**Six-rotor spraying drone for mid-size farms**

**Who and why**
- We are a farm-machinery brand selling through dealers. Our growers and spray contractors lose days when wet ground keeps tractors out.
- They need a six-rotor drone that sprays crops in short, repeated flights from a field track.

**Work it must do**
- Carry 20 litres (20 kg) of spray liquid.
- Spray a full tank on one battery charge, with enough left to fly to the row and back.
- Deliver at least 3 L/min through commonly sold 110° flat-fan tips, size 01 (0.45 L/min each at 4 bar).
- Cover a 4 m swath in one pass.
- Shut off the left and right sides separately at field edges.
- Follow rows to within a few centimetres, and sense obstacles in dust and darkness.

**Size and mass**
- Take-off mass: 55 kg at most.
- Ready to fly: within 2.8 m across and 2.5 m long.
- Packed: within 1.3 × 0.9 m, for a pickup bed.
- Height: 0.9 m at most.

**Handling**
- One person packs and unpacks it without tools.
- Tank and battery are exchanged without tools at every refill.
- It stands safely on a 15° slope with a full tank.

**Environment**
- Rain, dust, and pesticide and fertiliser mist. It is hosed down after work.

**Service**
- Dealers replace a broken arm or propeller blade with ordinary hand tools.

**Volume and cost**
- 20,000 aircraft a year.
- Works cost of 4,500 US dollars at most, including one battery.

## Design

**Lifting 20 litres inside 2.5 metres**

I set a mass budget of 27.5 kg for the aircraft with its battery. With 20 kg of liquid it takes off at 47.5 kg, or 466 N, so each rotor carries 78 N in a hover. For gusts and climbing I want at least 1.5 times the weight in thrust, so I rate each rotor at 132 N. Six give 792 N, a ratio of 1.7.

Large, slow rotors save power, so I take propellers 838 mm across. A regular hexagon of these, with 40 mm between tips, puts each shaft 878 mm from the centre. It is then 2 × 878 + 838 = 2,594 mm long, which is over the limit. The nose arm would also reach 592 mm beyond its hinge, and that hinge is only 538 mm above the ground, so it couldn't fold down. I therefore flatten the ring. Nose and tail shafts sit 698 and 680 mm from the centre, and the side shafts at 838 mm across and 427 mm fore and aft. Front and rear side discs then clear each other by only about 6 mm in plan, because their shafts lean slightly toward each other, so I set the front arm roots 109 mm higher.

Each motor drives its propeller directly. A 100 × 15 mm outrunner of 75 rpm per volt gives 60 / (2π × 75) = 0.127 N m per ampere, so 46 A makes 5.9 N m. Torque follows thrust, so a hover needs about 5.9 × 78 / 132 = 3.5 N m, against 5 N m rated. A gearbox would allow a smaller motor, but it adds wear and seals in pesticide mist. Two 6001 bearings carry the shaft.

I expect 150 A in a loaded hover and allow 8.3 kW for steady flight. Fourteen cells give 51.8 V and 160 A; twelve would need 187 A. Fully charged, fourteen stay at 58.8 V, below the 60 V usually taken as safe to touch when dry; in the wet, the pack must be switched off before anyone touches a contact. Six motors at 46 A and 9 A for the rest make 285 A, so the battery drops onto a 300 A blade connector. Its socket floats 1.5 mm each way, so the guides locate the pack and the contacts don't.

**Arms that fold without a rattle**

A side rotor at full thrust bends its arm with 132 N × 0.601 m = 79 N m where the tube begins. The tube is carbon, 38 mm outside and 35 inside, with a section modulus of 1,510 mm³. That gives 53 MPa even without the spigot inside it. The same tubes in aluminium would add about half a kilogram to the aircraft.

Each arm swings on an 8 mm pin in a bronze bush. A pin with a simple catch loses: 0.06 mm of play in a 29.5 mm bush becomes 1.4 mm at the rotor, 667 mm away. So a threaded sleeve on the arm screws over the closed joint and butts on the fork, which takes up the play and shares the bending with the pin. It costs up to 5.75 turns per arm by hand. Forks are extruded and milled, knuckles forged and turned, and sleeves turned, all in 6061.

The side arms fold along the body, rear pair first, and clips on the rails hold the front pair. Nose and tail arms fold down. The blades fold too, but the rear propellers must park 20° askew to clear their neighbours, which costs packed width.

**A frame for the price**

Routed carbon plates with machined blocks would be light and need little tooling. At this volume, though, a tool of perhaps 100,000 dollars costs only 5 dollars per aircraft, while plate and router time recur on each one. The cost aim therefore decides for two moulded frame members in glass-filled nylon, with 3 mm walls, 3° of draft on the main walls and ribs underneath. Two sawn aluminium box rails, 20 × 40 × 2 mm, join them and carry the tank. Steel limiters take the clamping force of the structural screws, because nylon creeps.

The arms try to lever their forks out of the nylon. Near the middle of a fork the moment is about 89 N m over 42 mm of height, or 2.1 kN. A 2 mm aluminium floor plate ties each pair of side forks together underneath. At the front plate's 21 mm hole about 69 mm² remains, so it sees 30 MPa. In the nylon I estimate up to 55 MPa at the worst notch, which needs a fatigue test before release; if it cracks, the 3 mm webs must thicken. The shells and most rib roots are rounded, but some boss feet and rib ends stay sharp and must be rounded before tooling.

Motor mounts, bells and hubs repeat six times and have bosses and cooling surfaces, so they are die-cast, with only the fits and screw holes machined. The mount is also the speed controller's sealed case and heat sink. The vented pod under it does no sealing; it carries the lamp, and its screws also hold the case's lid.

**Twenty litres that must leave quickly**

The tank stands in the middle, with the battery behind it and the pumps in front. Its centre is 22 mm ahead of the aircraft's, so if the dry aircraft balances at the centre, a full load moves the balance by 20 × 22 / 47.5 = 9 mm. It is blow-moulded in HDPE with a 2.4 mm wall; rotational moulding is too slow for 20,000 a year. The tank rests on the rails and lifts straight out, and a self-closing valve parts from its coupler. A sprung latch holds the battery. Weight alone might not keep an empty tank down in rough air, and one that shook loose could fall on someone. So a lug on each side of the tank, pinched in the mould's parting, drops into an aluminium channel on the rail, and a 6 mm pin is pushed through both by hand, where its sprung ball holds it. If a full tank, about 21.4 kg, pulled upward with its own weight, 210 N, each lug would carry 105 N on 36 mm² beside its slot, or 2.9 MPa, which is little for HDPE. Drawn back 24.5 mm, a pin frees its lug and meets a dowel in its slot, so it stays in the channel's 6.5 mm flange, ready for the next tank. The pins and channels add about 0.14 kg, and at each refill both pins are drawn and pushed home again. A forgotten pin leaves the tank loose, so both are on the checklist before take-off. That stays open: a switch at each pin, to block take-off, isn't in the model yet. A full tank may bulge about 10 mm and lean on the front member, 0.9 mm away at its lower edge, and the battery, 7.5 mm away at its corner bumpers. Whether both still slide is open: the push must be worked out, and the tank's flat walls ribbed if it is too great.

Three litres a minute needs seven tips, so I fit eight, two under each side arm, for 3.6 L/min. With one large pump, a blocked tip would push its share of the liquid to the other booms. Four small diaphragm pumps, one per boom, let each side stop by itself. A 1.2 mm stroke on an effective 29 mm diameter sweeps 0.79 mL, or 1.6 L/min at 2,000 rpm, against the 0.9 L/min that two tips pass. At 4 bar the mean torque is 0.4 × 790 / 2π = 50 N mm, and the motor is rated for 150. Each pump has a relief valve at 5 bar.

**Leads, hoses and the wash-down**

Power leads run inside the arm tubes in open turns, whose slack feeds the folds. Hoses run underneath and cross each side fold directly below its pin, so their length hardly changes. The suction loops turn at 32 mm radius, so they don't kink. The power, spray and speed-controller boards sit under covers with foam gaskets, squeezed from 2 to 1.4 mm against stops. A scanning radar hangs between the legs, since cameras fail in dust, and two satellite antennas stand on the front shoulders.

**Putting it together**

Rails and frame members come first, then the landing gear. Each arm is built and wired on the bench without its propeller, raised into the frame from below and held by screws from above. The floor plates then close the side forks from below. The nose unit, with pumps, meter and spray board, goes in complete. Boards, covers, avionics and radar follow, and tank and battery come last. To change an arm, the dealer undoes screws, terminals, plugs and, at a side arm, the spray hose, though some screws lie under an antenna, the hood or the latch, which must come off first.

**Against the brief**

- Payload: 20 kg met by thrust, 792 N against 466 N; the tank should hold about 21 litres, to be tested with the bulge.
- One charge: the average load is 37.5 kg, and power follows mass to the power 1.5, so about 5.8 kW for 5.6 minutes uses 540 of 932 Wh (595 at 30 kg dry), the rest being for the way out and back. To be tested in flight.
- Flow: met, 3.6 L/min against 3. Separate sides: each boom's pump stops by itself, but about 0.5 m of head can push liquid on through its check valves. The nozzles need anti-drip valves, which aren't modelled yet, and then a test.
- Swath, row accuracy and obstacle sensing: to be tested.
- Take-off mass: met at 47.5 kg against 55. Adding up the pieces suggests the dry aircraft may reach 30 kg; 50 kg still passes.
- Open size: met, about 2.52 m across (limit 2.8) and 2.22 m long (2.5). Height: met, about 0.78 m to the cap's grips (0.9).
- Packed size: met by layout, about 1.11 × 0.78 m against 1.3 × 0.9.
- Packing, tank and battery without tools: met, all by hand, if the bulged tank slides. The folded tail motor's pod hangs only about 12 mm above flat ground, so a rough track calls for longer legs. Whether one person can lift the 20 to 22 kg left without tank and battery is to be tested.
- 15° slope: met. With half the track at 254 mm and the centre of mass about 500 mm up, it tips near 27°.
- Rain, mist and hosing: to be tested.
- Blade change with hand tools: met, with two hex keys, 2.5 and 4 mm. Arm change: hand tools are enough for its screws, but drawing a front arm out past the floor plate, which the nose unit traps, is to be tested; if it jams, the nose unit comes off first.
- Volume: the processes suit 20,000 a year.
- Cost: not costed; pieces and assembly must be priced against 4,500 dollars before release. Moulded frame members, die-cast motor parts and sawn rails serve it.

design.py (build123d, millimetres) builds the pieces and their assembly, and ends with product, the parts list, where each made piece names the folder of its shop programs. Its other words: bodies: what moves as one, the first standing still; joins: how the copies of a body hold; joints: a tree, each at 0 in the pose drawn; stops: copies that meet at the end of a range; loops: pins that close a linkage; springs: their two ends; cables: drawn only; order: each copy with the way it comes from, and how far; show: about six seconds of the product at work; bends: pressed aside as the other moves; carries: the load of its use; yearly: how many are made in a year; spec: the ratings, loads, sizes and flows of such a product; drives: what moves each axis; tools: tool points with their payload; balances: it walks, flies, swims or balances; tolerances: datums, sizes and fits that matter, by piece. Part 1 of 5:

FILE: design.py
"""Six-rotor spraying drone with a 20 litre tank, folding arms and folding propellers."""
import math
from functools import cache

from build123d import *


# Arms: root (x, y, z), heading, root to motor, roll of the hinge, roll of the motor, hand (1 turns anticlockwise), blade heading
# Three rotors turn each way, though not alternately: nose, front right and rear left turn alike.
FRONT_ROOT, REAR_ROOT, NOSE_ROOT, TAIL_ROOT = (228, -217, 583), (234, 201, 474), (0, -308, 562), (0, 290, 517)
FRONT_SWEEP, REAR_SWEEP, FRONT_ROLL, REAR_ROLL = 19, 20.5, 5, 3
LONG_REACH, SHORT_REACH = 645, 390
ARMS = {
    "front left": (FRONT_ROOT, -FRONT_SWEEP, LONG_REACH, 0, -FRONT_ROLL, -1, 47),
    "rear left": (REAR_ROOT, REAR_SWEEP, LONG_REACH, 180 + REAR_ROLL, REAR_ROLL, 1, 146),
    "rear right": ((-REAR_ROOT[0], *REAR_ROOT[1:]), 180 - REAR_SWEEP, LONG_REACH, -REAR_ROLL, -REAR_ROLL, -1, 38),
    "front right": ((-FRONT_ROOT[0], *FRONT_ROOT[1:]), 180 + FRONT_SWEEP, LONG_REACH, 180, FRONT_ROLL, 1, 136),
    "nose": (NOSE_ROOT, -90, SHORT_REACH, -90, 0, 1, 0),
    "tail": (TAIL_ROOT, 90, SHORT_REACH, -90, 0, -1, 4),
}
TUBE_D, TUBE_BORE, TUBE_END, TIES_AT = 38, 35, -58, (125, 335)
GASKET_T, GASKET_GAP = 2, 1.4  # closed-cell EPDM foam, squeezed 30% against stops
BARB_D, SMALL_BARB_D, LARGE_BARB_D = 7.5, 5.5, 10.5  # for hoses 10 x 7, 8 x 5 and 14 x 10

# Fold: x along the arm from its root, y the way it folds
FORK_L, FORK_BACK, FORK_EDGE, FORK_HALF, FORK_GAP, FORK_CORNER = 62, -23, 35, 21, 15, 6
TONGUE_L, TONGUE_R, TONGUE_EDGE, SEAT_R = 18, 22.8, -12, 19.1
GRIP = 0.03  # interference of the pins and the bush
PIN, PIN_D, BUSH_D, LUG_R, LUG_HALF, LUG_END = (-22, 24), 8, 10, 11, 14.4, -14
BUSH_L = 29.5  # the bush stands out of the forged lug and runs on the fork's cheeks
SIDE_FOLD, END_FOLD, HEEL_ANGLE, HEEL_R, STOP_R, STOP_D = 117, 90, 62, 20, 16.5, 5
CHEEK_HOLES = [(-54, -8), (-54, 24), (-13, -6)]
BACK_HOLES = [(x, z) for x in (-54, -22) for z in (-11, 11)]
LOCK_D, LOCK_PITCH, LOCK_FROM, LOCK_TO, LOCK_TURNS = 45, 4.5, 19, 44, 5.75
NECK_FROM, SPIGOT_D, SPIGOT_TO, KNUCKLE_BORE = -0.5, 34.8, 110, 24
SPIGOT_BORE, SPIGOT_BORE_FROM, RIVET_X, RIVET_HOLE = 28, 36, 98, 4.1  # two rivets clock the bonded tube and back its glue up
COIL_FROM, COIL_R, COIL_PITCH = 126, 13.5, 64  # the leads lie in open turns in the tube: 70 mm of slack in a side arm, 30 at nose and tail
SLEEVE_D, SLEEVE_L, SLEEVE_BORE, SLEEVE_THREAD_TO, SLEEVE_LIP = 52, 56, 46, 40, 48
FLUTE_D, FLUTE_DEPTH, FLUTE_FROM = 12, 1.2, 20
FLUTE_AT, FLUTE_ANGLES = (SLEEVE_D + FLUTE_D) / 2 - FLUTE_DEPTH, range(30, 360, 60)

# Motor end: x outward from the motor's axis, z up from the tube's axis
SHELL_R, SHELL_FROM, CLAMP_TO, CLAMP_HALF, SPLIT = 22.5, -125, -69, 32, 0.5
CLAMP_HOLES = [(x, y) for x in (-118, -76) for y in (-27, 27)]
PLATE_R, PLATE_Z, PLATE_T, PILOT_D, BRIM_INSET, BRIM_T = 56, 26, 3.5, 34, 3.6, 1.8
DOWEL_X, DOWEL_D, DOWEL_L = -97, 5, 10  # sets the motor's roll on the tube
MOTOR_HOLES = [(25 * math.cos(a), 25 * math.sin(a)) for a in map(math.radians, range(45, 360, 90))]
PHASE_HOLE, LEAD_HOLE_D, LEAD_BUSH_L, LEAD_PITCH_R = (0, 41.5), 13, 6.5, 2.8
POD_HOLES = [(x, y) for x in (-25, 25) for y in (-41.5, 41.5)]
ESC_OUTLINE, ESC_Z, BOARD_T = [(x * i, y * j, 2) for i, j in ((1, -1), (1, 1), (-1, 1), (-1, -1)) for x, y in ((38, 31), (47, 16))[::-i * j]], 20, 1.6
ESC_INLET, PHASE_X, PHASE_Y, ESC_BUS, ESC_LAMP, ESC_VALVE, LUG_Z, PLUG_Z = (-37, 6), (-12, 4, 20), -24, (18, 15), (25, 27), (17, 27), 9, 6
PAD_FENCE = [((x, -1), (x, 12)) for x in (-22, 30)] + [((-4, -5), (12, -5))]
ESC_HOLES = [(x, y) for x in (-34, 34) for y in (-25, 25)]
LID_Z, LID_T, LID_BOWL_Z, LID_BUSH, LID_BORE, LID_COLLAR, INLET_Z = 4, 2, -2, (18, -10), 85, 6.4, 12
CASE_Z, CASE_R = LID_Z + LID_T + GASKET_GAP, 53.2  # rim and inside of the controller's case
BEARING_D, BEARING_W, SHAFT_D, BEARING_Z, TOWER_TOP = 28, 8, 12, (30, 48), 58  # 6001
BEARING_SEAT, SPACER_D, SPACER_BORE, SPACER_L = BEARING_D - 0.01, BEARING_D - 0.2, 25, BEARING_Z[1] - BEARING_Z[0] - BEARING_W
INNER_SPACER_D, INNER_SPACER_BORE, BELL_GRIP = 14.8, 12.5, 0.024
GROOVE_D, GROOVE_W = 29.4, 1.3  # for DIN 472 28 x 1.2
STATOR_D, STATOR_BORE, STATOR_Z, STATOR_H = 100, 64, 37, 15
BELL_D, BELL_SEAT, BELL_RIM, BELL_TOP = 110, 106, 56, 69
PIVOT_X, PIVOT_Z, WASHER_T, ROOT_T, HUB_CLAMP_T, NECK_HALF, BLADE_SWING, HUB_POST_D = 38, 82, 1, 7.8, 3, 12, 100, 11
PIVOT_D, PIVOT_SEAT, BLADE_EYE, EYE_T, BLADE_BUSH_D = 8, 2, 15, 6.4, 10  # the bolt's shoulder sits in the hub and in the clamp
SPRING_GAP = 1.2  # two disc springs, 1.8 high when free, press on each blade with 140 N
BLADE_Z, HUB_TOP = PIVOT_Z + WASHER_T + ROOT_T / 2, PIVOT_Z + 2 * WASHER_T + ROOT_T + SPRING_GAP
HUB_POSTS = [(x, y) for x in (-17, 17) for y in (-18.3, 18.3)]
# Blade sections: distance from the pivot, trailing edge, leading edge, thickness, pitch angle
BLADE_ROWS = [(18, -11, 11, 6, 0), (32, -15, 14, 6.2, 3), (50, -27, 16, 6, 14), (72, -47, 20, 5.6, 19), (96, -56, 23, 4.7, 19),
              (135, -53, 23, 4.4, 16), (200, -43, 21, 4, 12), (245, -35.5, 19.5, 3.6, 10.5), (285, -29, 18, 3.2, 9), (345, -20, 15, 2.6, 7), (381, -14, 13, 2.2, 7)]
BLADE_EDGE, BLADE_SKIN = 0.9, [(0, 0, 0), (0.28, 1.9, 0.038), (0.64, 0.65, 0.042), (1, 0, 0)]  # control points: share of the chord, of the thickness, camber
POD_R, POD_TOP, POD_FLOOR, KEEL_Z, POD_WALL, ANTENNA_X, DRAIN_X = 67, 28, 2, -46, 2, -4, -41
POD_RIM, POD_TAPER, POD_OVAL = [(-POD_R, 28, 60), (-28, POD_R, 60), (28, POD_R, 18), (69, 24, 18)], 13, (40, 24)
KEEL_TOP = [(-74, 79, 6), (30, 79, 8), (70, 28, 6)]
KEEL_BOTTOM = [(-50, 22, 6), (29, 22, 8), (38, 11, 6)]
POD_SCOOP, POD_VENT = [(35, 36.5, 3), (29, 46, 6), (12, 54, 30)], [(15, 40, 2), (11, 50, 3)]
LENS_W, LENS_H, LENS_Z = 15, 32, -24
COVER_FROM, COVER_HALF, COVER_RIM, COVER_TOP, COVER_SCREW, COVER_SEAT, LEAD_SLOT = -208, 18, 12.5, 34, -117, 27, -186
SIGNAL_PLUG, COVER_SINK = (-172, -140), 6

# Boom
POST_X, POST_TOP, POST_HALF, BOOM_HALF, BOOM_WALL, BOOM_LAP, SOCKET_Z, POST_SCREW_Z = -93, -24, 13, 9, 2, 0.9, -46, -36
BAR_Z, BAR_END_Z, BAR_HALF, NOZZLE_X, NOZZLE_Z, NOZZLE_D = -206, -236, 10.5, (93, -186), -262, 13
NOZZLE_STEM, VALVE_HOLES = BAR_END_Z + BAR_HALF + 6 - NOZZLE_Z, [(0, -192), (0, -207)]
BOOM_SCREWS = [(x - math.copysign(11, x), BAR_END_Z + 3) for x in NOZZLE_X] + [(-85, -220), (0, -115)]  # one beside each nozzle's saddle
SOCKET_HALF, SADDLE_Z = BOOM_HALF + 4.5, (BAR_END_Z + 3, BAR_END_Z - 14)

# Frame
RAIL_X, RAIL_W, RAIL_H, RAIL_WALL, RAIL_TOP, RAIL_Y = 155, 20, 40, 2, 520, (-185, 232)
RAIL_IN, RAIL_OUT, RAIL_Z = RAIL_X - RAIL_W / 2, RAIL_X + RAIL_W / 2, RAIL_TOP - RAIL_H / 2
NUT_BAR, NUT_BAR_PITCH, NUT_BAR_Y = (15, 50, 12), 38, (-147, 194)  # inside the rail, so that its bolts clamp one wall only
FRONT_BOLTS, REAR_BOLTS = ((y - NUT_BAR_PITCH / 2, y + NUT_BAR_PITCH / 2) for y in NUT_BAR_Y)
FRAME_WALL, FRAME_DRAFT, ROOT_R, WELL_FLOOR, FRONT_DECK, REAR_DECK, REAR_RIM = 3, 3, 1.5, 5, 611, 528, 452
LIMITERS, LIMITER_GRIP = {5: (8, 12, 1), 6: (9, 14, 1.5)}, 0.1  # by screw: body, flange and its thickness; screws clamp these, not the nylon
TAIL_TOP = TAIL_ROOT[2] + 32
# Front member: its plan at the belt line and at the deck, between which the shoulders round over; the lower edge of its face as (x, z)
FRONT_BELT, SHOULDER_LEAN, SHOULDER_STEPS = 570, 1.5, (0, 15, 30, 45, 60, 75, 88)
BELT_PLAN = [(50, -269, 200), (217, -245, 5), (234, -195, 5), (201, -162, 30), (198, -108, 8)]
DECK_PLAN = [(50, -229.5, 200), (217.5, -235.5, 5), (228.5, -202.5, 5), (188.5, -165.5, 30), (183.5, -108, 9)]
FRONT_RIM = [(260, 563), (58, 542)]
WEDGE_ROWS = [(-308, 27, 590, 14), (-259, 52, FRONT_DECK, 6), (-214, 66, FRONT_DECK, 12)]  # y, half width at the belt line, top, edge radius
WEDGE_PLUG_Z = WELL_FLOOR + 3.8
HAUNCH_PLAN, HAUNCH_SIDE = [(178, -152, 11), (201.5, -152, 11), (201.5, -50, 11), (178, -50, 11)], [(-162, 593), (-116, 610, 40), (-46, 554)]
REAR_PLAN = [(126, 172, 6), (142, 151, 8), (192, 146, 10), (244.6, 172, 6), (222.1, 230.6, 7), (150, 258, 40)]
TAIL_PLAN = [(48, 220, 10), (48, 255, 10), (34, 291.5, 10)]
RTK_AT, RTK_HOLES, RTK_LEAD, RTK_Z = (163, -199), [(-6, 18), (-6, -18)], (150, -200), FRONT_DECK + 2
HOOD_WALL, HOOD_EDGE, HOOD_HOLES = 2, 3, [(s * x, y) for s in (1, -1) for x, y in ((106, -117), (98, -168))]
HOOD_RIM, HOOD_BACK, HOOD_HALF, PARTITION_Y = FRONT_DECK + GASKET_GAP, -109.5, 112, -158  # the partition shuts the power board off from the vents
HOOD_STEP = PARTITION_Y - 3  # the hood stands on the deck before this, and on its gasket behind it
POWER_SIZE, POWER_HOLES, POWER_POST, POWER_T = (160, 38), [(x, y) for x in (-75, 75) for y in (-14, 14)], 5, 2.6
FRONT_POWER_Y, REAR_POWER_Y, CONTROLLER_Y, CONTROLLER_SIZE, DAMPER_T = -134, 199.5, -196, (62, 60, 17), 3
CONTROLLER_EARS, CONTROLLER_EAR_T, CONTROLLER_EYE = [(-39, -3), (39, -3)], 2, 6  # screwed down through rubber grommets
FLOOR_T, DIE_ROLL, FRONT_FLOOR_BOLT, REAR_FLOOR_BOLT = 2, 0.24, (28, -238), (56, 238)  # a floor plate ties each pair of side forks together, 2 kN at full thrust
FRONT_FLOOR_PLAN = [(10, -237, 4), (22, -243, 2), (25, -249, 2), (46, -249, 4), (54, -258, 4), (210, -238, 4), (222, -231, 4), (227, -215, 4), (191, -166, 6), (174, -169, 4), (168, -192, 8)]
REAR_FLOOR_PLAN = [(74, 190, 6), (80, 207, 6), (136, 207, 10), (180, 156, 5), (198, 149, 5), (233.5, 198, 4), (227, 214, 4), (148, 250, 20), (36, 250, 4), (30, 224, 4)]
FRONT_SLOT, POWER_SLOT, ENTRY_SIZE, ENTRY_LIP = (62, -170), 90, (16, 36), 1.2
NOTCH_W, NOTCH_H, NOTCH_DRAFT, FRONT_NOTCH_R = 19, 16, 2, 9  # thrust stretches the front webs' lower edges, so their cable notches are arches
ARM_LEAD_D, TRUNK_D, BUS_D = 4.5, 7.5, 3  # 12 AWG and 6 AWG in silicone
ENTRY_LANES, BUS_LANE, AUX_LANE = ((-4.2, 5.6), (2.6, 12.4)), (4.6, 2.2), (-3.5, 0)  # ways of the leads through an entry
POWER_TERMINALS, TERMINAL_Y, BUS_PLUG, AUX_PLUG = (64, 49.5), 8.5, (37.5, 6), (24.5, -11)
REAR_COVER_TOP, REAR_COVER_HALF, REAR_COVER_W, REAR_COVER_SCREW = 559, 104, 45, 111
CONNECTOR_BODY, CONNECTOR_BLADES, CONNECTOR_HOLES, CONNECTOR_FOOT, CONNECTOR_TOP, SOCKET_FLOAT = (30, 22), (24, 16), [(0, -14.5), (0, 14.5)], 3, 579, 1.5
LATCH_Y, LATCH_W, LATCH_H, LATCH_L, LATCH_TRAVEL, LATCH_ROOF = 232, 20, 13, 26, 6, 3.5
LATCH_NOSE, LATCH_LEDGE, LATCH_TAB, LATCH_HOLES = 5.4, 6, (14, 19), [(-26, 8), (26, 8)]
LATCH_SPRING_D, LATCH_WIRE, LATCH_SPRING_AT, LATCH_SPRING_L = 7, 0.7, 14, 23.5  # presses with 7 N shut and 12 N open
CLIP_Y, CLIP_W, CLIP_HOLES, GUIDE_Y, GUIDE_FACE = 125, 22, (RAIL_Z - 8, RAIL_Z + 8), (63, 150), 114

# Landing gear
SKID_X, SKID_Z, SKID_W, SKID_T, SKID_L, SKID_SLOT, FOOT_END = 254, 5, 25, 8, 590, (176, 12), 305
LEG_D, LEG_WALL, LEG_Y, LEG_TOP_Y, SOCKET_DEPTH, SHOE_T, SHOE_HOLE, SHOE_H = 22, 1.5, 152, 90, 44, 8, 22, 42
BRACE_D, BRACE_WALL, BRACE_Z, TEE_GAP, TEE_EARS = 18, 1.5, 201, 0.4, [(-17, 0), (29, 14), (29, -14)]
SOCKET_T, SOCKET_HOLES, SOCKET_WEB = 7, (12, 31), [(-12.5, -3.5), (-78, -10.5, 3), (-72, -19, 6), (-12.5, -48)]
RADAR_R, RADAR_Z, RADAR_TOP, BRACKET_T, BRACKET_RIVET, RADAR_BOSS, DOME_SCREW_Z = 71, 50, 174, 3, 26, 45, 163.5
DOME_RIM, DOME_WALL, DOME_SEAM_R, DOME_DRAIN = RADAR_TOP - 3 - GASKET_GAP, 2.5, 54, (-20, 0)

# Tank and battery
TANK_Y, TANK_HALF, TANK_WALL, TANK_BOTTOM, TANK_TOP, HANDLE_TOP, TANK_BLEND = -22, 82.5, 2.4, 240, 712, 757, 3
NECK_AT, NECK_TILT, NECK_D, NECK_H, CAP_D, SEAL_T, CAP_PITCH = (131, 713), 30, 104, 33, 126, 3, 6
SEAL_D, SEAL_BORE = NECK_D + 2, NECK_D - 10  # captive behind the cap's thread
BEAD_FROM, BEAD_H, BEAD_FLANK, BEAD_HALF_TURNS = 18, 2, 10, 4
CAP_GROOVE_D, CAP_GROOVE_W, CAP_RELIEF_D, CAP_RELIEF = NECK_D + 2 * BEAD_H + 0.6, 3, NECK_D + 2 * BEAD_H + 1.2, 9.5
CAP_GAP_FROM, CAP_GAP_ARC = 175, 75  # both ends of the thread run out blunt in this gap
OUTLET_X, OUTLET_D, OUTLET_Z, COUPLER_TOP, RISER_Y, RISER_TOP = 50, 36, 228, 196, -76, 244
FLANGE_Z, OUTLET_THREAD, VALVE_FACE, PROBE_D, PROBE_TOP = 222, 28, 216, 16, 234  # the probe seals anywhere within 6 mm of this depth
TANK_PLAY, TANK_FLARE, TANK_DRAFT, TANK_FEET, TANK_FOOT_H = 2.5, 141, 1.2, (101, 46), 28
CHANNEL, CHANNEL_DEPTH, CHANNEL_FLANK, LOBE_R = [(70, 150, 60), (62, 500, 58)], 42, 48, 14  # the channel parts the lower front into two lobes, and the suction hose lies in it
MOUTH_D, FLOAT_AT, FLOAT_D = 88, (-34, -40), 20
# Each side of the tank has a lug (x, z), which a pin holds in a channel on the rail; the channel's half plan runs out from the rail
TANK_LUG, TANK_BRACKET = [(168, 562), (193, 548, 6), (193, 495, 6), (174.5, 495, 5), (174.5, 538), (168, 544)], [(0, 12.5), (28, 12.5, 1), (28, 6, 1), (6, 6, 1)]
TANK_PIN, TANK_PIN_D, TANK_PIN_L, TANK_PIN_OUT = (184, 507), 6, 32, 24.5  # drawn so far, the pin frees the lug but stays in the channel's rear flange
TANK_STOP_D, TANK_STOP_L, TANK_STOP_Y, TANK_SLOT = 3, 6, 9.25, 1.8  # a dowel in that flange runs in the pin's slot, whose floor is 1.8 from the pin's axis
BATTERY_Y, BATTERY_SIZE, BATTERY_Z = 120, (224, 100, 262), 342

# Pumps and nose
BULKHEAD_Y, BULKHEAD_T, BULKHEAD_Z, BULKHEAD_BOLT = -197, 2, (420, 543), (134, -224)
WING_Z, WING_END, WING_SCREW, STIFFENER_Y = (436, 484, 508), -154, (-165, 494), -208  # wings screwed to the rails, and a flange along the pumps
PUMP_X, PUMP_Z, PUMP_R, PUMP_WALL, PUMP_RIM, PUMP_PAD, PUMP_FOOT = (-107, -36, 36, 107), 388, 23.4, 2.8, -24, 25, -32
THROW, DIAPHRAGM_T, DIAPHRAGM_GAP, HEAD_T = 0.6, 1.5, 1.2, 4  # 1.6 L/min at 2,000 rpm
CHAMBER_D, CHAMBER_H, PORT_D, VALVE_D, VALVE_L, VALVE_SEAT = 38, 5, 5, 10, 7, 14
VALVE_PORTS = [(0, s * (CHAMBER_D - PORT_D) / 2) for s in (1, 0, -1)]  # delivery at the chamber's very top, 5 bar relief, suction
VALVE_SCREWS, VALVE_COVER_T, VALVE_COVER_END, PORT_H, PORT_END = [(x, z) for x in (-11, 11) for z in (-8, 8)], 3, 24.5, 21, 36
PISTON, PISTON_T, ROD_HALF, ROD_EYE, CRANK_BEARING_D, COLLAR_D = 26, 2.5, 2.5, 25, 19, 5.4
PUMP_SHAFT_D, TAIL_BEARING_D, TAIL_BEARING_W, TAIL_BEARING_Z, SET_SCREW_Z = 5, 11, 5, -20.5, 9  # 685
ECCENTRIC = [(0, -14.7), (4.8, -14.7), (4.8, -3), (5.005, -2.5), (5.005, 2.5), (6, 2.5), (6, 15), (0, 15)]
HEAD_D, THROAT_D, DIAPHRAGM_LIP = 59, 44, 1.5  # the diaphragm is buttoned over the piston by its lip
PUMP_EARS = [(x, z) for x in (-18, 18) for z in (-18, 18)]
PUMP_TABS, PUMP_MOTOR_HOLES, PUMP_RIB = [(-11, 43), (11, 43)], [(24.5, 0), (-24.5, 0)], 28.2
MANIFOLD_Y, MANIFOLD_Z, MANIFOLD_BARB, MANIFOLD_HALF, MANIFOLD_END, MANIFOLD_FOOT = -126, 396, 24, 47, 374, 2
SUCTION_BEND = 32  # radius of the hose's loop under each pump, wide enough not to kink
NOSE_RIM, NOSE_DEPTH, NOSE_WALL, NOSE_DRAFT, NOSE_EDGE = 26, 74, 2.2, 4, 3.6
NOSE_OUTLINE = [(30, 411), (98, 423), (111, 497), (107, 540)]
# Facets of the nose cover, each through three points (x, z, depth): brow, chin, cheek and temple
NOSE_FACETS = [((0, 509, NOSE_DEPTH), (50, 509, NOSE_DEPTH), (0, 540, 54)), ((0, 430, NOSE_DEPTH), (0, 411, 66), (50, 430, NOSE_DEPTH)),
               ((70, 430, NOSE_DEPTH), (108, 497, 56), (64, 497, NOSE_DEPTH)), ((60, 513, NOSE_DEPTH), (108, 490, 58), (108, 540, 42))]
NOSE_HOLES, NOSE_SPACERS = [(s * x, z) for x, z in ((86, 441), (97, 517)) for s in (1, -1)], (60, 60, 45, 45)
NOSE_POCKET, NOSE_EAR = [(66, 512, 2), (124, 537, 2), (124, 504, 2)], (506, 37)  # floor of the arrow-shaped pocket in each ear; height and depth of the ear's rim
LAMP_X, LAMP_Z, LAMP_SIZE, CAMERA_Z, CAMERA_HOLES, CAMERA_LEAD = 52, 449, (26, 14), 434, [(0, 428), (0, 441)], (-20, 446)
LAMP_EARS, LAMP_BOSS = [(0, -13), (0, 13)], 8.5
METER_Z, METER_SIZE, METER_HOLES = 474, (110, 30, 36), [(-45, 474), (45, 474)]
SPRAY_Z, SPRAY_SIZE, SPRAY_HOLES, STANDOFF_L = 515, (130, 34), [(x, y) for x in (-60, 60) for y in (-12, 12)], 8
PUMP_PLUGS, LAMP_PLUG, SPRAY_INLET, SPRAY_ROW, LEAD_WAY, LEAD_WAY_R = (-47, -32, 32, 47), 11.5, 45, 11, (72, SPRAY_Z), 3.7
SPRAY_COVER, SPRAY_COVER_H, SPRAY_COVER_HOLES, SPRAY_BUSH = (172, 40), 34, [(x, y) for x in (-81, 81) for y in (-15, 15)], (0, -8)

SIDES = (1, -1)
SUB, CUT = Mode.SUBTRACT, Mode.INTERSECT
UP, DOWN = (0, 0, 1), (0, 0, -1)


def tan(degrees):
    return math.tan(math.radians(degrees))


def polar(r, degrees, centre=(0, 0)):
    return centre[0] + r * math.cos(math.radians(degrees)), centre[1] + r * math.sin(math.radians(degrees))


def facing(point, way):
    """A place at point whose z looks along way."""
    return Plane(point, z_dir=way).location


def spot(place, *point):
    """Where a point of a placed piece lies."""
    return (place * Pos(*point)).position


def aim(place, *way):
    """Where a direction of a placed piece points."""
    return spot(place, *way) - place.position


def both(half):
    """Corners of an outline that is symmetric about x = 0."""
    return [*half, *((-c[0], *c[1:]) for c in reversed(half))]


def along(half):
    """Corners of an outline that is symmetric about y = 0."""
    return [*half, *((c[0], -c[1], *c[2:]) for c in reversed(half))]


def oblong(w, h, r=0, x=0, y=0):
    return [(x + i * w / 2, y + j * h / 2, r) for i, j in ((-1, -1), (1, -1), (1, 1), (-1, 1))]


def outline(corners, inset=0):
    """The sketch inside corners (x, y) or (x, y, radius), moved in by inset."""
    if sum(a[0] * b[1] - a[1] * b[0] for a, b in zip(corners, [*corners[1:], corners[0]])) < 0:
        corners = corners[::-1]
    points, runs = [Vector(*c[:2]) for c in corners], []
    for k, corner in enumerate(corners):
        u, v = (points[k] - points[k - 1]).normalized(), (points[(k + 1) % len(points)] - points[k]).normalized()
        turn, inward = math.atan2(u.cross(v).Z, u.dot(v)), Vector(-u.Y - v.Y, u.X + v.X).normalized()
        tip = points[k] + inward * (inset / math.cos(turn / 2))
        if len(corner) > 2 and corner[2]:
            r = max(corner[2] - math.copysign(1, turn) * inset, 0.4)
            reach = r * math.tan(abs(turn) / 2)
            runs.append([tip - u * reach, tip + inward * math.copysign(r / math.cos(turn / 2) - r, turn), tip + v * reach])
        else:
            runs.append([tip])
    edges = []
    for run, following in zip(runs, [*runs[1:], runs[0]]):
        if len(run) > 1:
            edges.append(Edge.make_three_point_arc(*run))
        edges.append(Edge.make_line(run[-1], following[0]))
    return Face(Wire(edges))


def drafted(corners, z0, z1, draft=1.0, inset=0, edge=0, on=Plane.XY, root=0):
    """The outline raised from z0 to z1, narrowing by draft, with an edge radius at z1 and a root radius at z0."""
    ends = [Pos(0, 0, z) * outline(corners, inset + abs(z - z0) * tan(draft)).outer_wire() for z in (z0, z1)]
    solid = Solid.make_loft(ends, ruled=True)
    for r, upper in ((edge, z1 > z0), (root, z1 < z0)):
        if r:
            solid = solid.fillet(r, solid.faces().sort_by(Axis.Z)[-1 if upper else 0].edges())
    return on * solid


def doubled(corners, half, draft, inset=0, edge=0, on=Plane.XY):
    """The same, raised to both sides of a parting."""
    return drafted(corners, 0, half, draft, inset, edge, on).fuse(drafted(corners, 0, -half, draft, inset, edge, on))


def prism(corners, z0, z1, inset=0, on=Plane.XY):
    return on * Solid.extrude(Pos(0, 0, z0) * outline(corners, inset), (0, 0, z1 - z0))


def block(x0, x1, y0, y1, z0, z1):
    return Solid.make_box(x1 - x0, y1 - y0, z1 - z0, Plane((x0, y0, z0)))


def rod(a, b, d, draft=0):
    """A cylinder of diameter d at a, which narrows by draft toward b."""
    run = Vector(b) - Vector(a)
    plane = Plane(a, z_dir=run)
    return Solid.make_cone(d / 2, d / 2 - run.length * tan(draft), run.length, plane) if draft else Solid.make_cylinder(d / 2, run.length, plane)


def pins(points, z0, z1, d, draft=0, on=Plane.XY):
    """Bosses or holes at points, of diameter d at z0."""
    return [on * rod((*p, z0), (*p, z1), d, draft) for p in points]


def rib(a, b, root, tip, t=2.4, draft=0.6):
    """A wall from a to b, t thick at its root."""
    run = Vector(*b) - Vector(*a)
    return drafted(oblong(run.length, t, x=run.length / 2), root, tip, draft, on=Plane((*a, 0), x_dir=run, z_dir=UP))


def rib_root(a, b, ceiling, t=2.4):
    """The radii in which a rib from a to b runs out into the ceiling."""
    run, foot = Vector(*b) - Vector(*a), t / 2 + ROOT_R
    section = both([(t / 2 - 0.2, ceiling - ROOT_R - 0.5), (t / 2 - 0.1, ceiling + 0.05, ROOT_R), (foot + 0.3, ceiling + 0.1), (foot + 0.3, ceiling + 0.8)])
    return prism(section, 0.2, run.length - 0.2, on=Plane((*a, 0), x_dir=Vector(UP).cross(run), z_dir=run))


def creases(solid, above):
    """The sharp edges of a solid above a height."""
    def angle(edge):
        a, b = (face.normal_at(edge @ 0.5) for face in solid.faces() if edge in face.edges())
        return a.get_angle(b)
    return [edge for edge in solid.edges() if edge.center().Z > above and angle(edge) > 5]


def about_z(corners, inset=0):
    """The half section (r, z) of a piece that is round about z."""
    return Plane.XZ * outline(corners, inset)


def about_x(corners):
    """The half section (x, r) of a piece that is round about x."""
    return Plane.XZ * outline(corners)


def mirrored(piece, plane):
    with BuildPart() as part:
        add(piece)
        mirror(about=plane, mode=Mode.REPLACE)
    return part.part


# Places of the arms: z of a hinge is its pin, z of a motor its shaft
ROOTS = [Pos(a[0]) * Rot(0, 0, a[1]) for a in ARMS.values()]
HINGES = [root * Rot(a[3], 0, 0) for root, a in zip(ROOTS, ARMS.values())]
MOTORS = [root * Pos(a[2], 0, 0) * Rot(a[4], 0, 0) for root, a in zip(ROOTS, ARMS.values())]
ROTORS = [motor * Rot(0, 0, a[6] - a[1]) for motor, a in zip(MOTORS, ARMS.values())]
BLADES = [rotor * Rot(0, 0, turn) * Pos(PIVOT_X, 0, BLADE_Z) for rotor in ROTORS for turn in (0, 180)]
HANDS = [a[5] for a in ARMS.values()]
FOLDS = [SIDE_FOLD] * 4 + [END_FOLD] * 2
STOPS = {fold: polar(STOP_R, HEEL_ANGLE + fold + math.degrees(math.asin(STOP_D / 2 / STOP_R)), PIN) for fold in (SIDE_FOLD, END_FOLD)}
BOOMS = [motor * Pos(POST_X, 0, 0) for motor in MOTORS[:4]]
VALVES = [boom * Rot(0, 0, 0 if aim(boom, 0, 1, 0).Z > 0 else 180) for boom in BOOMS]
NOZZLES = [boom * Pos(x, 0, NOZZLE_Z) * Rot(0, 0, 180 * (x > 0)) for boom in BOOMS for x in NOZZLE_X]
KEEL_SLOPE = math.degrees(math.atan2(KEEL_TOP[2][0] - KEEL_BOTTOM[2][0], POD_TOP - KEEL_Z))
LENS = Plane((KEEL_BOTTOM[2][0] + (LENS_Z - KEEL_Z) * tan(KEEL_SLOPE), 0, LENS_Z), x_dir=(0, 1, 0), z_dir=(1, 0, -tan(KEEL_SLOPE)))


def fork_seats(k):
    """Where the frame's screws enter fork k: on whichever face looks up."""
    hinge = HINGES[k]
    if k >= 4:
        return [hinge * facing((x, FORK_BACK, z), (0, -1, 0)) for x, z in BACK_HOLES]
    top = math.copysign(1, aim(hinge, *UP).Z)
    return [hinge * facing((x, y, top * FORK_HALF), (0, 0, top)) for x, y in CHEEK_HOLES]


# Places of the legs: z runs up the leg
CORNERS = [(1, -1), (1, 1), (-1, 1), (-1, -1)]
SHOE_Z = SKID_Z + SKID_T
LEG_FEET = [Vector(i * SKID_X, j * LEG_Y, SHOE_Z) for i, j in CORNERS]
LEG_HEADS = [Vector(i * RAIL_OUT, j * LEG_TOP_Y, RAIL_TOP - RAIL_H - 2) for i, j in CORNERS]
LEG_WAYS = [(b - a).normalized() for a, b in zip(LEG_FEET, LEG_HEADS)]
LEG_RUN = (LEG_HEADS[0] - LEG_FEET[0]).length
LEG_FROM, LEG_TO = 6, LEG_RUN - 5
LEG_LEAN = math.degrees(math.asin(abs(LEG_WAYS[0].X)))


def on_leg(k, distance, inward=False):
    way, out = LEG_WAYS[k], Vector(CORNERS[k][0] * (-1 if inward else 1), 0, 0)
    return Plane(LEG_FEET[k] + way * distance, x_dir=out - way * out.dot(way), z_dir=way).location


SHOES, SOCKETS = [on_leg(k, 0) for k in range(4)], [on_leg(k, LEG_RUN) for k in range(4)]
TEES = [on_leg(k, (BRACE_Z - SHOE_Z) / LEG_WAYS[k].Z, True) for k in range(4)]
BRACE_X, BRACE_Y = TEES[1].position.X, TEES[1].position.Y
BRACE_L = round(2 * (BRACE_X - 15))
SHOE_PIN, SOCKET_PIN = 28, -30
RAIL_FACE = Rot(0, LEG_LEAN, 0)
SOCKET_SEATS = [socket * RAIL_FACE * facing((0, 0, z), (-1, 0, 0)) for socket in SOCKETS for z in SOCKET_HOLES]
TEE_SCREWS = [(x, z) if x < 0 else (lambda p: (p.X, p.Z))(spot(Rot(0, -LEG_LEAN, 0), x, 0, z)) for x, z in TEE_EARS]

FILLER = Pos(NECK_AT[0], TANK_Y, NECK_AT[1]) * Rot(0, NECK_TILT, 0)
PUMP_Y = BULKHEAD_Y - PUMP_RIM + DIAPHRAGM_GAP + HEAD_T
PUMPS = [Pos(x, PUMP_Y, PUMP_Z) for x in PUMP_X]
NOSE_Y = BULKHEAD_Y - BULKHEAD_T
NOSE_FACE = Plane.XZ.offset(-NOSE_Y)
FOLDED = HINGES[0] * Pos(*PIN) * Rot(0, 0, SIDE_FOLD) * Pos(-PIN[0], -PIN[1])
CLIP_X = FOLDED.position.X + (CLIP_Y + CLIP_W / 2 - FOLDED.position.Y) * aim(FOLDED, 1, 0, 0).X / aim(FOLDED, 1, 0, 0).Y


# Fold joint
def fork_section():
    """The extruded channel, as (y, z)."""
    with BuildSketch() as section:
        add(outline([(FORK_BACK, -FORK_HALF, FORK_CORNER), (FORK_EDGE, -FORK_HALF), (FORK_EDGE, FORK_HALF), (FORK_BACK, FORK_HALF, FORK_CORNER)]))
        with BuildSketch(mode=SUB):
            Circle(SEAT_R)
            Rectangle(2 * FORK_EDGE, 2 * FORK_GAP, align=(Align.MIN, Align.CENTER))
            Rectangle(200, 2 * FORK_GAP, mode=CUT)
    return section.sketch


@cache
def make_fork():
    with BuildPart() as part:
        extrude(Plane.YZ.offset(-FORK_L) * fork_section(), amount=FORK_L + TONGUE_L, dir=(1, 0, 0))
        revolve(about_x(oblong(TONGUE_L + 1, 40, x=(TONGUE_L + 1) / 2, y=TONGUE_R + 20)), Axis.X, mode=SUB)
        add(block(0, TONGUE_L, TONGUE_EDGE, 40, -30, 30), mode=SUB)
        add(pins([PIN], -FORK_HALF, FORK_HALF, PIN_D - GRIP) + pins(STOPS.values(), -FORK_HALF, FORK_HALF, STOP_D - GRIP), mode=SUB)
        add(pins(CHEEK_HOLES, -FORK_HALF, FORK_HALF, 5) + pins(BACK_HOLES, 0, -FORK_BACK, 5, on=Plane.XZ), mode=SUB)
    return part.part


def knuckle_ear():
    """The lug round the pin, with the heel that meets the stop."""
    heel = [polar(r, HEEL_ANGLE, PIN) for r in (HEEL_R, LUG_R)]
    arc = [polar(LUG_R * 1.08, a, PIN) for a in (105, 150, 195, 240)]
    return [(LUG_END + 1, 10), (-2.5, 10), (-2.5, 35, 4), (*heel[0], 1), (*heel[1], 1), *((*p, LUG_R - 1) for p in arc)]


def rivet_way():
    return rod((RIVET_X, -30, 0), (RIVET_X, 30, 0), RIVET_HOLE)


@cache
def knuckle_forging(stock=1.2):
    with BuildPart() as part:
        r = TUBE_D / 2
        revolve(about_x([(LUG_END - 3, 0), (LUG_END, r), (NECK_FROM, r), (NECK_FROM + 2, r + stock), (LOCK_FROM - 2, r + stock), (LOCK_FROM - 1, LOCK_D / 2 + stock), (LOCK_TO + 1, LOCK_D / 2 + stock),
                         (LOCK_TO + 2, SPIGOT_D / 2 + stock), (SPIGOT_TO + 1, SPIGOT_D / 2 + stock), (SPIGOT_TO + 2.4, 0)]), Axis.X)
        add([prism([(-40, s * LUG_HALF), (0, s * LUG_HALF), (0.5, s * 24), (-40, s * 24)], -30, 30, on=Plane.XZ) for s in SIDES], mode=SUB)
        add(doubled(knuckle_ear(), LUG_HALF, 1.5))
    return part.part


@cache
def make_knuckle():
    with BuildPart() as part:
        add(knuckle_forging())
        r, lock, spigot = TUBE_D / 2, LOCK_D / 2, SPIGOT_D / 2
        revolve(about_x([(NECK_FROM, r), (LOCK_FROM, r), (LOCK_FROM, lock), (LOCK_TO - 2, lock), (LOCK_TO, lock - 2), (LOCK_TO, spigot), (SPIGOT_TO - 1, spigot), (SPIGOT_TO, spigot - 1),
                         (SPIGOT_TO, 0), (SPIGOT_TO + 6, 0), (SPIGOT_TO + 6, 60), (NECK_FROM, 60)]), Axis.X, mode=SUB)
        revolve(about_x([(-40, 0), (-40, KNUCKLE_BORE / 2), (SPIGOT_BORE_FROM - 4, KNUCKLE_BORE / 2), (SPIGOT_BORE_FROM, SPIGOT_BORE / 2), (SPIGOT_TO - 1, SPIGOT_BORE / 2),
                         (SPIGOT_TO, SPIGOT_BORE / 2 + 1), (SPIGOT_TO, 0)]), Axis.X, mode=SUB)
        add([rivet_way(), *pins([PIN], -20, 20, BUSH_D)], mode=SUB)
    return part.part


@cache
def make_lock_sleeve():
    with BuildPart() as part:
        r, bore, lip = SLEEVE_D / 2, SLEEVE_BORE / 2, TUBE_D / 2 + 0.3
        revolve(about_x([(0, bore + 0.5), (0, r - 0.5), (0.5, r), (SLEEVE_LIP, r), (SLEEVE_L, r - 3), (SLEEVE_L, lip), (SLEEVE_LIP, lip), (SLEEVE_LIP, bore), (SLEEVE_THREAD_TO, bore),
                         (SLEEVE_THREAD_TO, LOCK_D / 2), (LOCK_FROM + 1, LOCK_D / 2), (LOCK_FROM + 1, bore), (0.5, bore)]), Axis.X)
        add(pins([polar(FLUTE_AT, a) for a in FLUTE_ANGLES], FLUTE_FROM, SLEEVE_L, FLUTE_D, on=Plane.YZ), mode=SUB)
    return part.part


def arm_tube(k):
    """The angle between its rivet holes and its dowel hole follows from the roll of arm k's motor against its hinge."""
    reach = list(ARMS.values())[k][2]
    with BuildPart() as part:
        with BuildSketch(Plane.YZ.offset(LOCK_TO)):
            Circle(TUBE_D / 2)
            Circle(TUBE_BORE / 2, mode=SUB)
        extrude(amount=reach + TUBE_END - LOCK_TO)
        add(pins([(reach + LEAD_SLOT, 0)], 0, 30, 14), mode=SUB)  # way of the signal lead
        add([*pins([(reach + DOWEL_X, 0)], 0, 30, DOWEL_D + 0.05), TUBES[k].inverse() * HINGES[k] * rivet_way()], mode=SUB)
    return part.part


# Motor mount
def clamp_shell(side, end):
    """Half of the split clamp on the tube, with its two flanges."""
    with BuildPart() as part:
        r = SHELL_R
        revolve(about_x([(SHELL_FROM, 0), (SHELL_FROM + 0.8, r), (end - 0.8, r), (end, 0)]), Axis.X)
        add(block(-200, 0, -50, 50, *sorted((side * SPLIT, side * 40))), mode=CUT)
        add(drafted(oblong(CLAMP_TO - SHELL_FROM - 1, 2 * CLAMP_HALF, 5, x=(CLAMP_TO + SHELL_FROM) / 2), side * SPLIT, side * 6.5, 2, edge=1))
    return part.part


def tube_seat(end=0):
    return rod((SHELL_FROM - 5, 0, 0), (end, 0, 0), TUBE_D)


def beside_case():
    """Where the brim makes way for the clamp."""
    return prism([(-75, 0), (TUBE_END - 0.3, 0), (TUBE_END + 1.3, PLATE_Z + 1), (-75, PLATE_Z + 1)], -40, 40, on=Plane.XZ) & drafted(oblong(200, 2 * SHELL_R + 1.4), 0, PLATE_Z + 2, -3.5)


def mount_seat():
    """The tube's seat, which ends at a shoulder."""
    return tube_seat() & prism([(-140, -20), (TUBE_END + 0.7, -20), (TUBE_END, 20), (-140, 20)], -30, 30, on=Plane.XZ)


def inlet_notch(inset=0, bottom=CASE_Z):
    """The way of the power leads through the case's wall, as (y, z)."""
    return both([(11.1 - inset, bottom), (10.8 - inset, CASE_Z + 9 - inset, 4)])


@cache
def mount_casting():
    """The plate and its skirt are the case and the heat sink of the speed controller."""
    with BuildPart() as part:
        under, brim = PLATE_Z - PLATE_T, PLATE_Z - BRIM_T
        revolve(about_z([(0, CASE_Z), (PLATE_R - 0.4, CASE_Z), (PLATE_R, brim), (0, brim)]))
        add(drafted(along(POD_RIM), brim, PLATE_Z, 5, BRIM_INSET, edge=1))
        add(prism(both([(SHELL_R + 0.2, CASE_Z), (SHELL_R + 0.7, brim)]), TUBE_END - 1, -48, on=Plane.YZ))
        add(beside_case(), mode=SUB)
        add(clamp_shell(1, TUBE_END + 3).cut(prism([(TUBE_END - 0.3, 0), (TUBE_END + 0.2, CASE_Z), (0, CASE_Z), (0, 0)], -40, 40, on=Plane.XZ)))
        add([rib((SHELL_FROM + 14, y), (-54, y), 17, PLATE_Z, 3.2, 2) for y in (-9, 9)] + pins([(COVER_SCREW, 0)], 17, COVER_SEAT, 9, 2) + pins([(DOWEL_X, 0)], 17, PLATE_Z, 10, 2))
        add([mount_seat(), rod((0, 0, CASE_Z), (0, 0, under), 2 * CASE_R, 1.2), prism(inlet_notch(bottom=CASE_Z - 0.5), TUBE_END - 2, -50, on=Plane.YZ)], mode=SUB)
        posts = [drafted(oblong(15, 10, 4.9, x=2.5), under + 1, CASE_Z, 1, on=Plane((*p, 0), x_dir=(*p, 0), z_dir=UP)) for p in POD_HOLES]
        add([post & rod((0, 0, 0), (0, 0, PLATE_Z), 2 * CASE_R + 2) for post in posts] + pins(ESC_HOLES, under + 1, ESC_Z, 7.4, 3))
        add([rib(a, b, under + 0.5, under - 1.2, 1.8, 3) for a, b in PAD_FENCE])
        add(pins([(0, 0)], PLATE_Z, PLATE_Z - 2.1, PILOT_D + 0.3, 2.5) + pins([PHASE_HOLE], PLATE_Z, under - 1, LEAD_HOLE_D, 3), mode=SUB)
    return part.part


@cache
def make_motor_mount():
    with BuildPart() as part:
        add(mount_casting())
        add(pins(CLAMP_HOLES, 0, 8, 4) + pins(ESC_HOLES, 20, 30, 3) + pins(POD_HOLES, 0, CASE_Z + 13, 4) + pins([(DOWEL_X, 0)], 15, 30, DOWEL_D - GRIP), mode=SUB)
        with Locations((COVER_SCREW, 0, COVER_SEAT)):
            CounterSinkHole(2, COVER_SINK / 2, 12, 90)
        with Locations(Plane((0, 0, PLATE_Z - PLATE_T), x_dir=(1, 0, 0), z_dir=DOWN)), Locations(*MOTOR_HOLES):
            CounterSinkHole(2.25, 4.5, PLATE_T + 1, 90)
    return part.part


def lid_bowl(wall=0):
    return drafted(along([(-38, 25.5, 6), (28, 25.5, 10), (43, 13, 8)]), LID_Z + wall, LID_BOWL_Z + wall, 2, wall, edge=3 - wall)


@cache
def make_controller_lid():
    with BuildPart() as part:
        add([*pins([(0, 0)], LID_Z, LID_Z + LID_T, 2 * PLATE_R), lid_bowl()])
        add(pins(POD_HOLES, LID_Z, CASE_Z, LID_COLLAR) + pins([LID_BUSH], LID_BOWL_Z + 1, LID_BOWL_Z + LID_T - LEAD_BUSH_L, LEAD_HOLE_D + 4, 1))
        add([lid_bowl(LID_T), *pins(POD_HOLES, 0, CASE_Z, 4.5), *pins([LID_BUSH], LID_BOWL_Z + LID_T, -10, LEAD_HOLE_D - 0.4, -0.6)], mode=SUB)
    return part.part


def gasket(outside, window, holes=()):
    """Foam between two outlines or diameters, with round holes (x, y, d)."""
    with BuildPart() as part:
        with BuildSketch():
            for shape, mode in ((outside, Mode.ADD), (window, SUB)):
                if isinstance(shape, list):
                    add(outline(shape), mode=mode)
                else:
                    Circle(shape / 2, mode=mode)
            for x, y, d in holes:
                with Locations((x, y)):
                    Circle(d / 2, mode=SUB)
        extrude(amount=GASKET_T)
    return part.part


LID_GASKET = (2 * PLATE_R, LID_BORE, [(*p, LID_COLLAR + 0.2) for p in POD_HOLES])

INLET_SEAL = (inlet_notch(-0.2), [(s * ESC_INLET[1], INLET_Z, ARM_LEAD_D - 0.3) for s in SIDES], 5)


@cache
def make_controller_gasket():
    return gasket(*LID_GASKET)


@cache
def make_inlet_seal():  # bedded in silicone
    return plate(*INLET_SEAL)


@cache
def make_mount_clamp():
    with BuildPart() as part:
        add(clamp_shell(-1, CLAMP_TO))
        add([tube_seat(), *pins(CLAMP_HOLES, -8, 0, 5.1, 2.5)], mode=SUB)
    return part.part


@cache
def boom_clamp_casting():
    with BuildPart() as part:
        add(clamp_shell(-1, CLAMP_TO))
        add(drafted(oblong(2 * POST_HALF + 9, 2 * SOCKET_HALF, 5, x=POST_X), -12, SOCKET_Z, 1.2))
        add(drafted(oblong(10, 8, 3, POST_X, -SOCKET_HALF), -12, POST_SCREW_Z - 6, 1.2))
        add(drafted(oblong(2 * POST_HALF + 0.2, 2 * BOOM_HALF + 0.2, 1.5, x=POST_X), POST_TOP, SOCKET_Z - 1, -1.2), mode=SUB)
        add([tube_seat(), *pins(CLAMP_HOLES, -8, 0, 5.1, 2.5)], mode=SUB)
    return part.part


@cache
def make_boom_clamp():
    with BuildPart() as part:
        add(boom_clamp_casting())
        add(pins([(POST_X, POST_SCREW_Z)], -20, 0, 4.5, on=Plane.XZ) + pins([(POST_X, POST_SCREW_Z)], 0, 20, 4, on=Plane.XZ), mode=SUB)
    return part.part


# Motor
@cache
def motor_base_casting():
    with BuildPart() as part:
        z, top, seat = PLATE_Z, TOWER_TOP, STATOR_BORE / 2
        revolve(about_z([(13.6, z - 2), (PILOT_D / 2 - 0.1, z - 2), (PILOT_D / 2, z), (50, z), (49.8, z + 3), (34.7, z + 3), (33.95, z + 3.7), (33.7, STATOR_Z + 0.5), (seat + 0.9, STATOR_Z + 0.5), (seat + 0.5, 53), (29.6, 53),
                         (28.6, z + 3.7), (27.9, z + 3), (18.7, z + 3), (18, z + 3.7), (16.8, top), (11.6, top), (11.5, top - 2.4), (12.6, top - 2.4)]))
        add(pins(MOTOR_HOLES, z + 2, z + 11, 9.4, 2))
        add([rib(polar(16, a), polar(31, a), z + 2, 46, 2.8, 1.5) for a in range(0, 360, 90)])
        add(pins([polar(PHASE_HOLE[1], a) for a in range(30, 360, 60)], z + 4, z - 1, LEAD_HOLE_D, 3), mode=SUB)
    return part.part


@cache
def make_motor_base():
    with BuildPart() as part:
        add(motor_base_casting())
        bore = BEARING_SEAT / 2
        revolve(about_z([(0, 20), (bore + 0.5, 20), (bore + 0.5, PLATE_Z - 2), (bore, PLATE_Z - 1.5), (bore, BEARING_Z[1] + BEARING_W), (0, BEARING_Z[1] + BEARING_W)]), mode=SUB)
        revolve(about_z([(STATOR_BORE / 2, STATOR_Z), (40, STATOR_Z), (40, 54), (STATOR_BORE / 2 - 1.5, 54), (STATOR_BORE / 2, 52.5)]), mode=SUB)
        add(pins(MOTOR_HOLES, PLATE_Z - 1, PLATE_Z + 12, 4) + pins([(0, 0)], BEARING_Z[0] - GROOVE_W, BEARING_Z[0], GROOVE_D), mode=SUB)
    return part.part


@cache
def bell_casting():
    with BuildPart() as part:
        r, top, foot = BELL_D / 2, BELL_TOP, BEARING_Z[1] + BEARING_W
        revolve(about_z([(5.2, foot), (7.9, foot), (8, foot + 1), (10.3, foot + 1), (10.7, top - 4.3), (11.5, top - 3.5), (30, top - 3.5), (49.4, top - 7.8), (50.5, top - 9), (50.9, BELL_RIM - 3), (BELL_SEAT / 2 + 0.5, BELL_RIM - 3), (BELL_SEAT / 2 + 0.6, BELL_RIM - 0.5),
                         (r, BELL_RIM - 0.5), (r - 0.3, top - 6.6), (r - 1.5, top - 5.2), (30, top), (5.6, top)]))
        add(pins(HUB_POSTS, top - 2, top - 9, 7.6, 2))
        add([drafted(oblong(10, 15, 3, x=41), top + 1, top - 10, 3, on=Plane(Rot(0, 0, a))) for a in range(0, 360, 45)], mode=SUB)
    return part.part


def bell_room():
    """What the lower half of the die forms inside the bell."""
    return Solid.revolve(about_z([(0, BELL_RIM - 3), (52, BELL_RIM - 3), (52, BELL_TOP - 6.5), (30, BELL_TOP - 2), (6.5, BELL_TOP - 2), (6.5, BELL_RIM), (0, BELL_RIM)]), 360, Axis.Z)


@cache
def make_bell():
    with BuildPart() as part:
        add(bell_casting())
        add(pins([(0, 0)], BELL_RIM - 4, BELL_TOP + 1, SHAFT_D), mode=SUB)
        revolve(about_z([(BELL_SEAT / 2 - 0.05, BELL_RIM - 4), (60, BELL_RIM - 4), (60, BELL_RIM), (BELL_SEAT / 2 - 0.05, BELL_RIM)]), mode=SUB)
        add(pins(HUB_POSTS, BELL_TOP - 10, BELL_TOP + 1, 4), mode=SUB)
    return part.part


def shaft_section():
    r, seat, groove, end, foot = SHAFT_D / 2 + 0.003, (SHAFT_D + BELL_GRIP) / 2, BEARING_Z[0], BEARING_Z[0] - 3.5, BEARING_Z[1] + BEARING_W
    return [(0, end), (r - 0.5, end), (r, end + 0.5), (r, groove - 1.1), (5.75, groove - 1.1), (5.75, groove), (r, groove), (r, foot), (seat, foot + 0.5), (seat, BELL_TOP),
            (8, BELL_TOP), (8, BELL_TOP + 2.5), (7.5, BELL_TOP + 3), (0, BELL_TOP + 3)]


@cache
def make_motor_shaft():
    with BuildPart() as part:
        revolve(about_z(shaft_section()))  # k5 seat for both bearings, groove for DIN 471 12 x 1
    return part.part


def ring(outer, inner, height, z=0):
    with BuildPart() as part:
        with BuildSketch(Plane.XY.offset(z)):
            Circle(outer / 2)
            Circle(inner / 2, mode=SUB)
        extrude(amount=height)
    return part.part


@cache
def make_bearing_spacer():
    return ring(SPACER_D, SPACER_BORE, SPACER_L)


@cache
def make_inner_spacer():
    """Carries the force that presses the shaft in past the upper bearing's balls."""
    return ring(INNER_SPACER_D, INNER_SPACER_BORE, SPACER_L)


def stator():
    """36 wound teeth on a laminated ring."""
    with BuildPart() as part:
        add(ring(STATOR_D, STATOR_BORE + 0.06, STATOR_H, STATOR_Z))
        with PolarLocations(42, 36):
            add(prism(both([(4.5, -3), (6, -1.5), (6, 1.5), (4.5, 3)]), STATOR_Z - 4, STATOR_Z + STATOR_H + 4))
    return part.part


def magnet_ring():
    with BuildPart() as part:
        add(ring(BELL_D, BELL_SEAT, BELL_RIM - 34, 34))
        with PolarLocations(52.2, 42):
            add(prism(oblong(3.2, 6), STATOR_Z, STATOR_Z + STATOR_H))
    return part.part


# Propeller
def hub_outline():
    return both([(25, -26, 8), (PIVOT_X + 15, -11, 12), (PIVOT_X + 15, 11, 12), (25, 26, 8)])


@cache
def hub_casting():
    with BuildPart() as part:
        pivots = [(s * PIVOT_X, 0) for s in SIDES]
        add(drafted(hub_outline(), BELL_TOP, BELL_TOP + 4, 2, edge=1))
        add(pins(pivots, BELL_TOP + 3, PIVOT_Z, 16, 2) + pins(HUB_POSTS, BELL_TOP + 3, HUB_TOP, HUB_POST_D + 0.6, 1.5))
        add([rib((-15, s * 20), (15, s * 20), BELL_TOP + 3, HUB_TOP - 3, 3.4, 1.5) for s in SIDES])
        add(pins(HUB_POSTS, HUB_TOP, BELL_TOP - 1, 5.4, 1.2) + pins(pivots, PIVOT_Z, BELL_TOP - 1, 4.4, 2) + pins([(0, 0)], BELL_TOP + 4, BELL_TOP - 1, 16.6, 2.5), mode=SUB)
    return part.part


@cache
def make_hub():
    with BuildPart() as part:
        add(hub_casting())
        with Locations(*((s * PIVOT_X, 0, PIVOT_Z) for s in SIDES)):
            CounterBoreHole(3, PIVOT_D / 2, PIVOT_SEAT)
    return part.part


HUB_CLAMP_HOLES = [(*p, 4.5) for p in HUB_POSTS] + [(s * PIVOT_X, 0, PIVOT_D) for s in SIDES] + [(0, 0, 20)]


def plate(corners, holes, t):
    """A flat piece with round holes (x, y, d)."""
    with BuildPart() as part:
        with BuildSketch():
            add(outline(corners))
            for x, y, d in holes:
                with Locations((x, y)):
                    Circle(d / 2, mode=SUB)
        extrude(amount=t)
    return part.part


@cache
def make_hub_clamp():
    return plate(hub_outline(), HUB_CLAMP_HOLES, HUB_CLAMP_T)


def aerofoil(x, trailing, leading, thickness, pitch):
    """A cambered section with blunt edges."""
    def skin(side):
        points = []
        for f, swell, arch in BLADE_SKIN:
            y, camber = leading + (trailing - leading) * f, arch * (leading - trailing) * min(pitch / 7, 1)
            points.append(Vector(x, y, y * tan(pitch) + camber + side * (BLADE_EDGE + (thickness - BLADE_EDGE) * swell) / 2))
        return points
    top, bottom = skin(1), skin(-1)
    return Face(Wire([Edge.make_bezier(*top), Edge.make_line(top[-1], bottom[-1]), Edge.make_bezier(*bottom), Edge.make_line(bottom[0], top[0])]))


@cache
def make_blade_right():
    with BuildPart() as part:
        loft([aerofoil(*row) for row in BLADE_ROWS])
        root = doubled(along([(-BLADE_EYE, BLADE_EYE, BLADE_EYE - 0.5), (5, BLADE_EYE, 12), (15, NECK_HALF, 12), (32, NECK_HALF, 3)]), EYE_T / 2, 1)
        add(root & prism(along([(-20, 5), (19, 5), (33, 0.6)]), -20, 20, on=Plane.XZ))  # the root runs out into the aerofoil
        add([rod((0, 0, 0), (0, 0, s * ROOT_T / 2), 17, 5) for s in SIDES])
        Hole((BLADE_BUSH_D - LIMITER_GRIP) / 2)
    return part.part


@cache
def make_blade_left():
    return mirrored(make_blade_right(), Plane.XZ)


# Pod
@cache
def pod_body(wall=0):
    """One faceted taper from the rim to the keel, round toward the arm, with a scoop under each side."""
    with BuildPart() as part:
        top, height, skin = POD_TOP + bool(wall), POD_TOP - KEEL_Z, wall / math.cos(math.radians(KEEL_SLOPE))
        shares = {z: (z - KEEL_Z) / height for z in (top, KEEL_Z + wall)}
        rows = {z: [(b[0] + (t[0] - b[0]) * f, b[1] + (t[1] - b[1]) * f - 0.17 * wall, t[2]) for t, b in zip(KEEL_TOP, KEEL_BOTTOM)] for z, f in shares.items()}
        loft([Pos(0, 0, z) * outline(along(row), skin) for z, row in rows.items()], ruled=True)
        fillet(part.faces().sort_by(Axis.Z)[0].edges(), 4 - wall)
        add(drafted(along(POD_RIM), POD_TOP + 1, KEEL_Z - 1, POD_TAPER, wall - tan(POD_TAPER)), mode=CUT)
        add([drafted([(x, s * y, r) for x, y, r in both(POD_SCOOP)], POD_FLOOR + wall, KEEL_Z, -2, -wall, root=1 + wall) for s in SIDES], mode=SUB)
        if not wall:
            oval = oblong(*POD_OVAL, POD_OVAL[1] / 2 - 1, ANTENNA_X)
            add(prism(oval, KEEL_Z - 1, KEEL_Z + 0.5) - prism(oval, KEEL_Z - 1, KEEL_Z + 1, 1.5), mode=SUB)
    return part.part


def pod_notch():
    """The way of the arm's tube and of the mount's neck."""
    return prism(both([(19.3, -19.3, 19), (20.4, -0.5), (23, -0.5), (24.8, 30)]), -75, -50, on=Plane.YZ)


@cache
def make_pod():
    with BuildPart() as part:
        add(pod_body())
        add([pod_body(POD_WALL), pod_notch()], mode=SUB)
        add([prism([(x, s * y, r) for x, y, r in both(POD_VENT)], 0, 5) for s in SIDES], mode=SUB)
        add(pins(POD_HOLES, 0, 5, 4.5) + pins([(ANTENNA_X, 0)], KEEL_Z - 1, KEEL_Z + 3, 8.2) + pins([(DRAIN_X, 0)], KEEL_Z - 1, KEEL_Z + 3, 5), mode=SUB)
        add(prism(oblong(LENS_W, LENS_H, 2), -3, 1, on=LENS), mode=SUB)
    return part.part


@cache
def make_lens():
    with BuildPart() as part:
        inside = -POD_WALL
        add(drafted(oblong(LENS_W - 0.2, LENS_H - 0.2, 2), inside, 0.6, 2))
        add(drafted(oblong(LENS_W + 1, LENS_H + 5, 2), inside, inside - 1.2, 2))
        add(drafted(oblong(LENS_W - 3.4, LENS_H - 3.4, 1), inside - 1.2, -1, 2), mode=SUB)
    return part.part


@cache
def lead_cover_body(wall=0):
    with BuildPart() as part:
        plan = along([(COVER_FROM, COVER_HALF - 2, 10), (SHELL_FROM - 1, COVER_HALF, 7)])
        add(drafted(plan, COVER_RIM - bool(wall), COVER_TOP - wall, 3, wall - 0.05 * bool(wall), edge=5 - wall))
    return part.part


def lead_cover_tab():
    return drafted(oblong(22.5, 15.5, 4, x=COVER_SCREW - 4), COVER_RIM, COVER_SEAT + 2.2, 3)
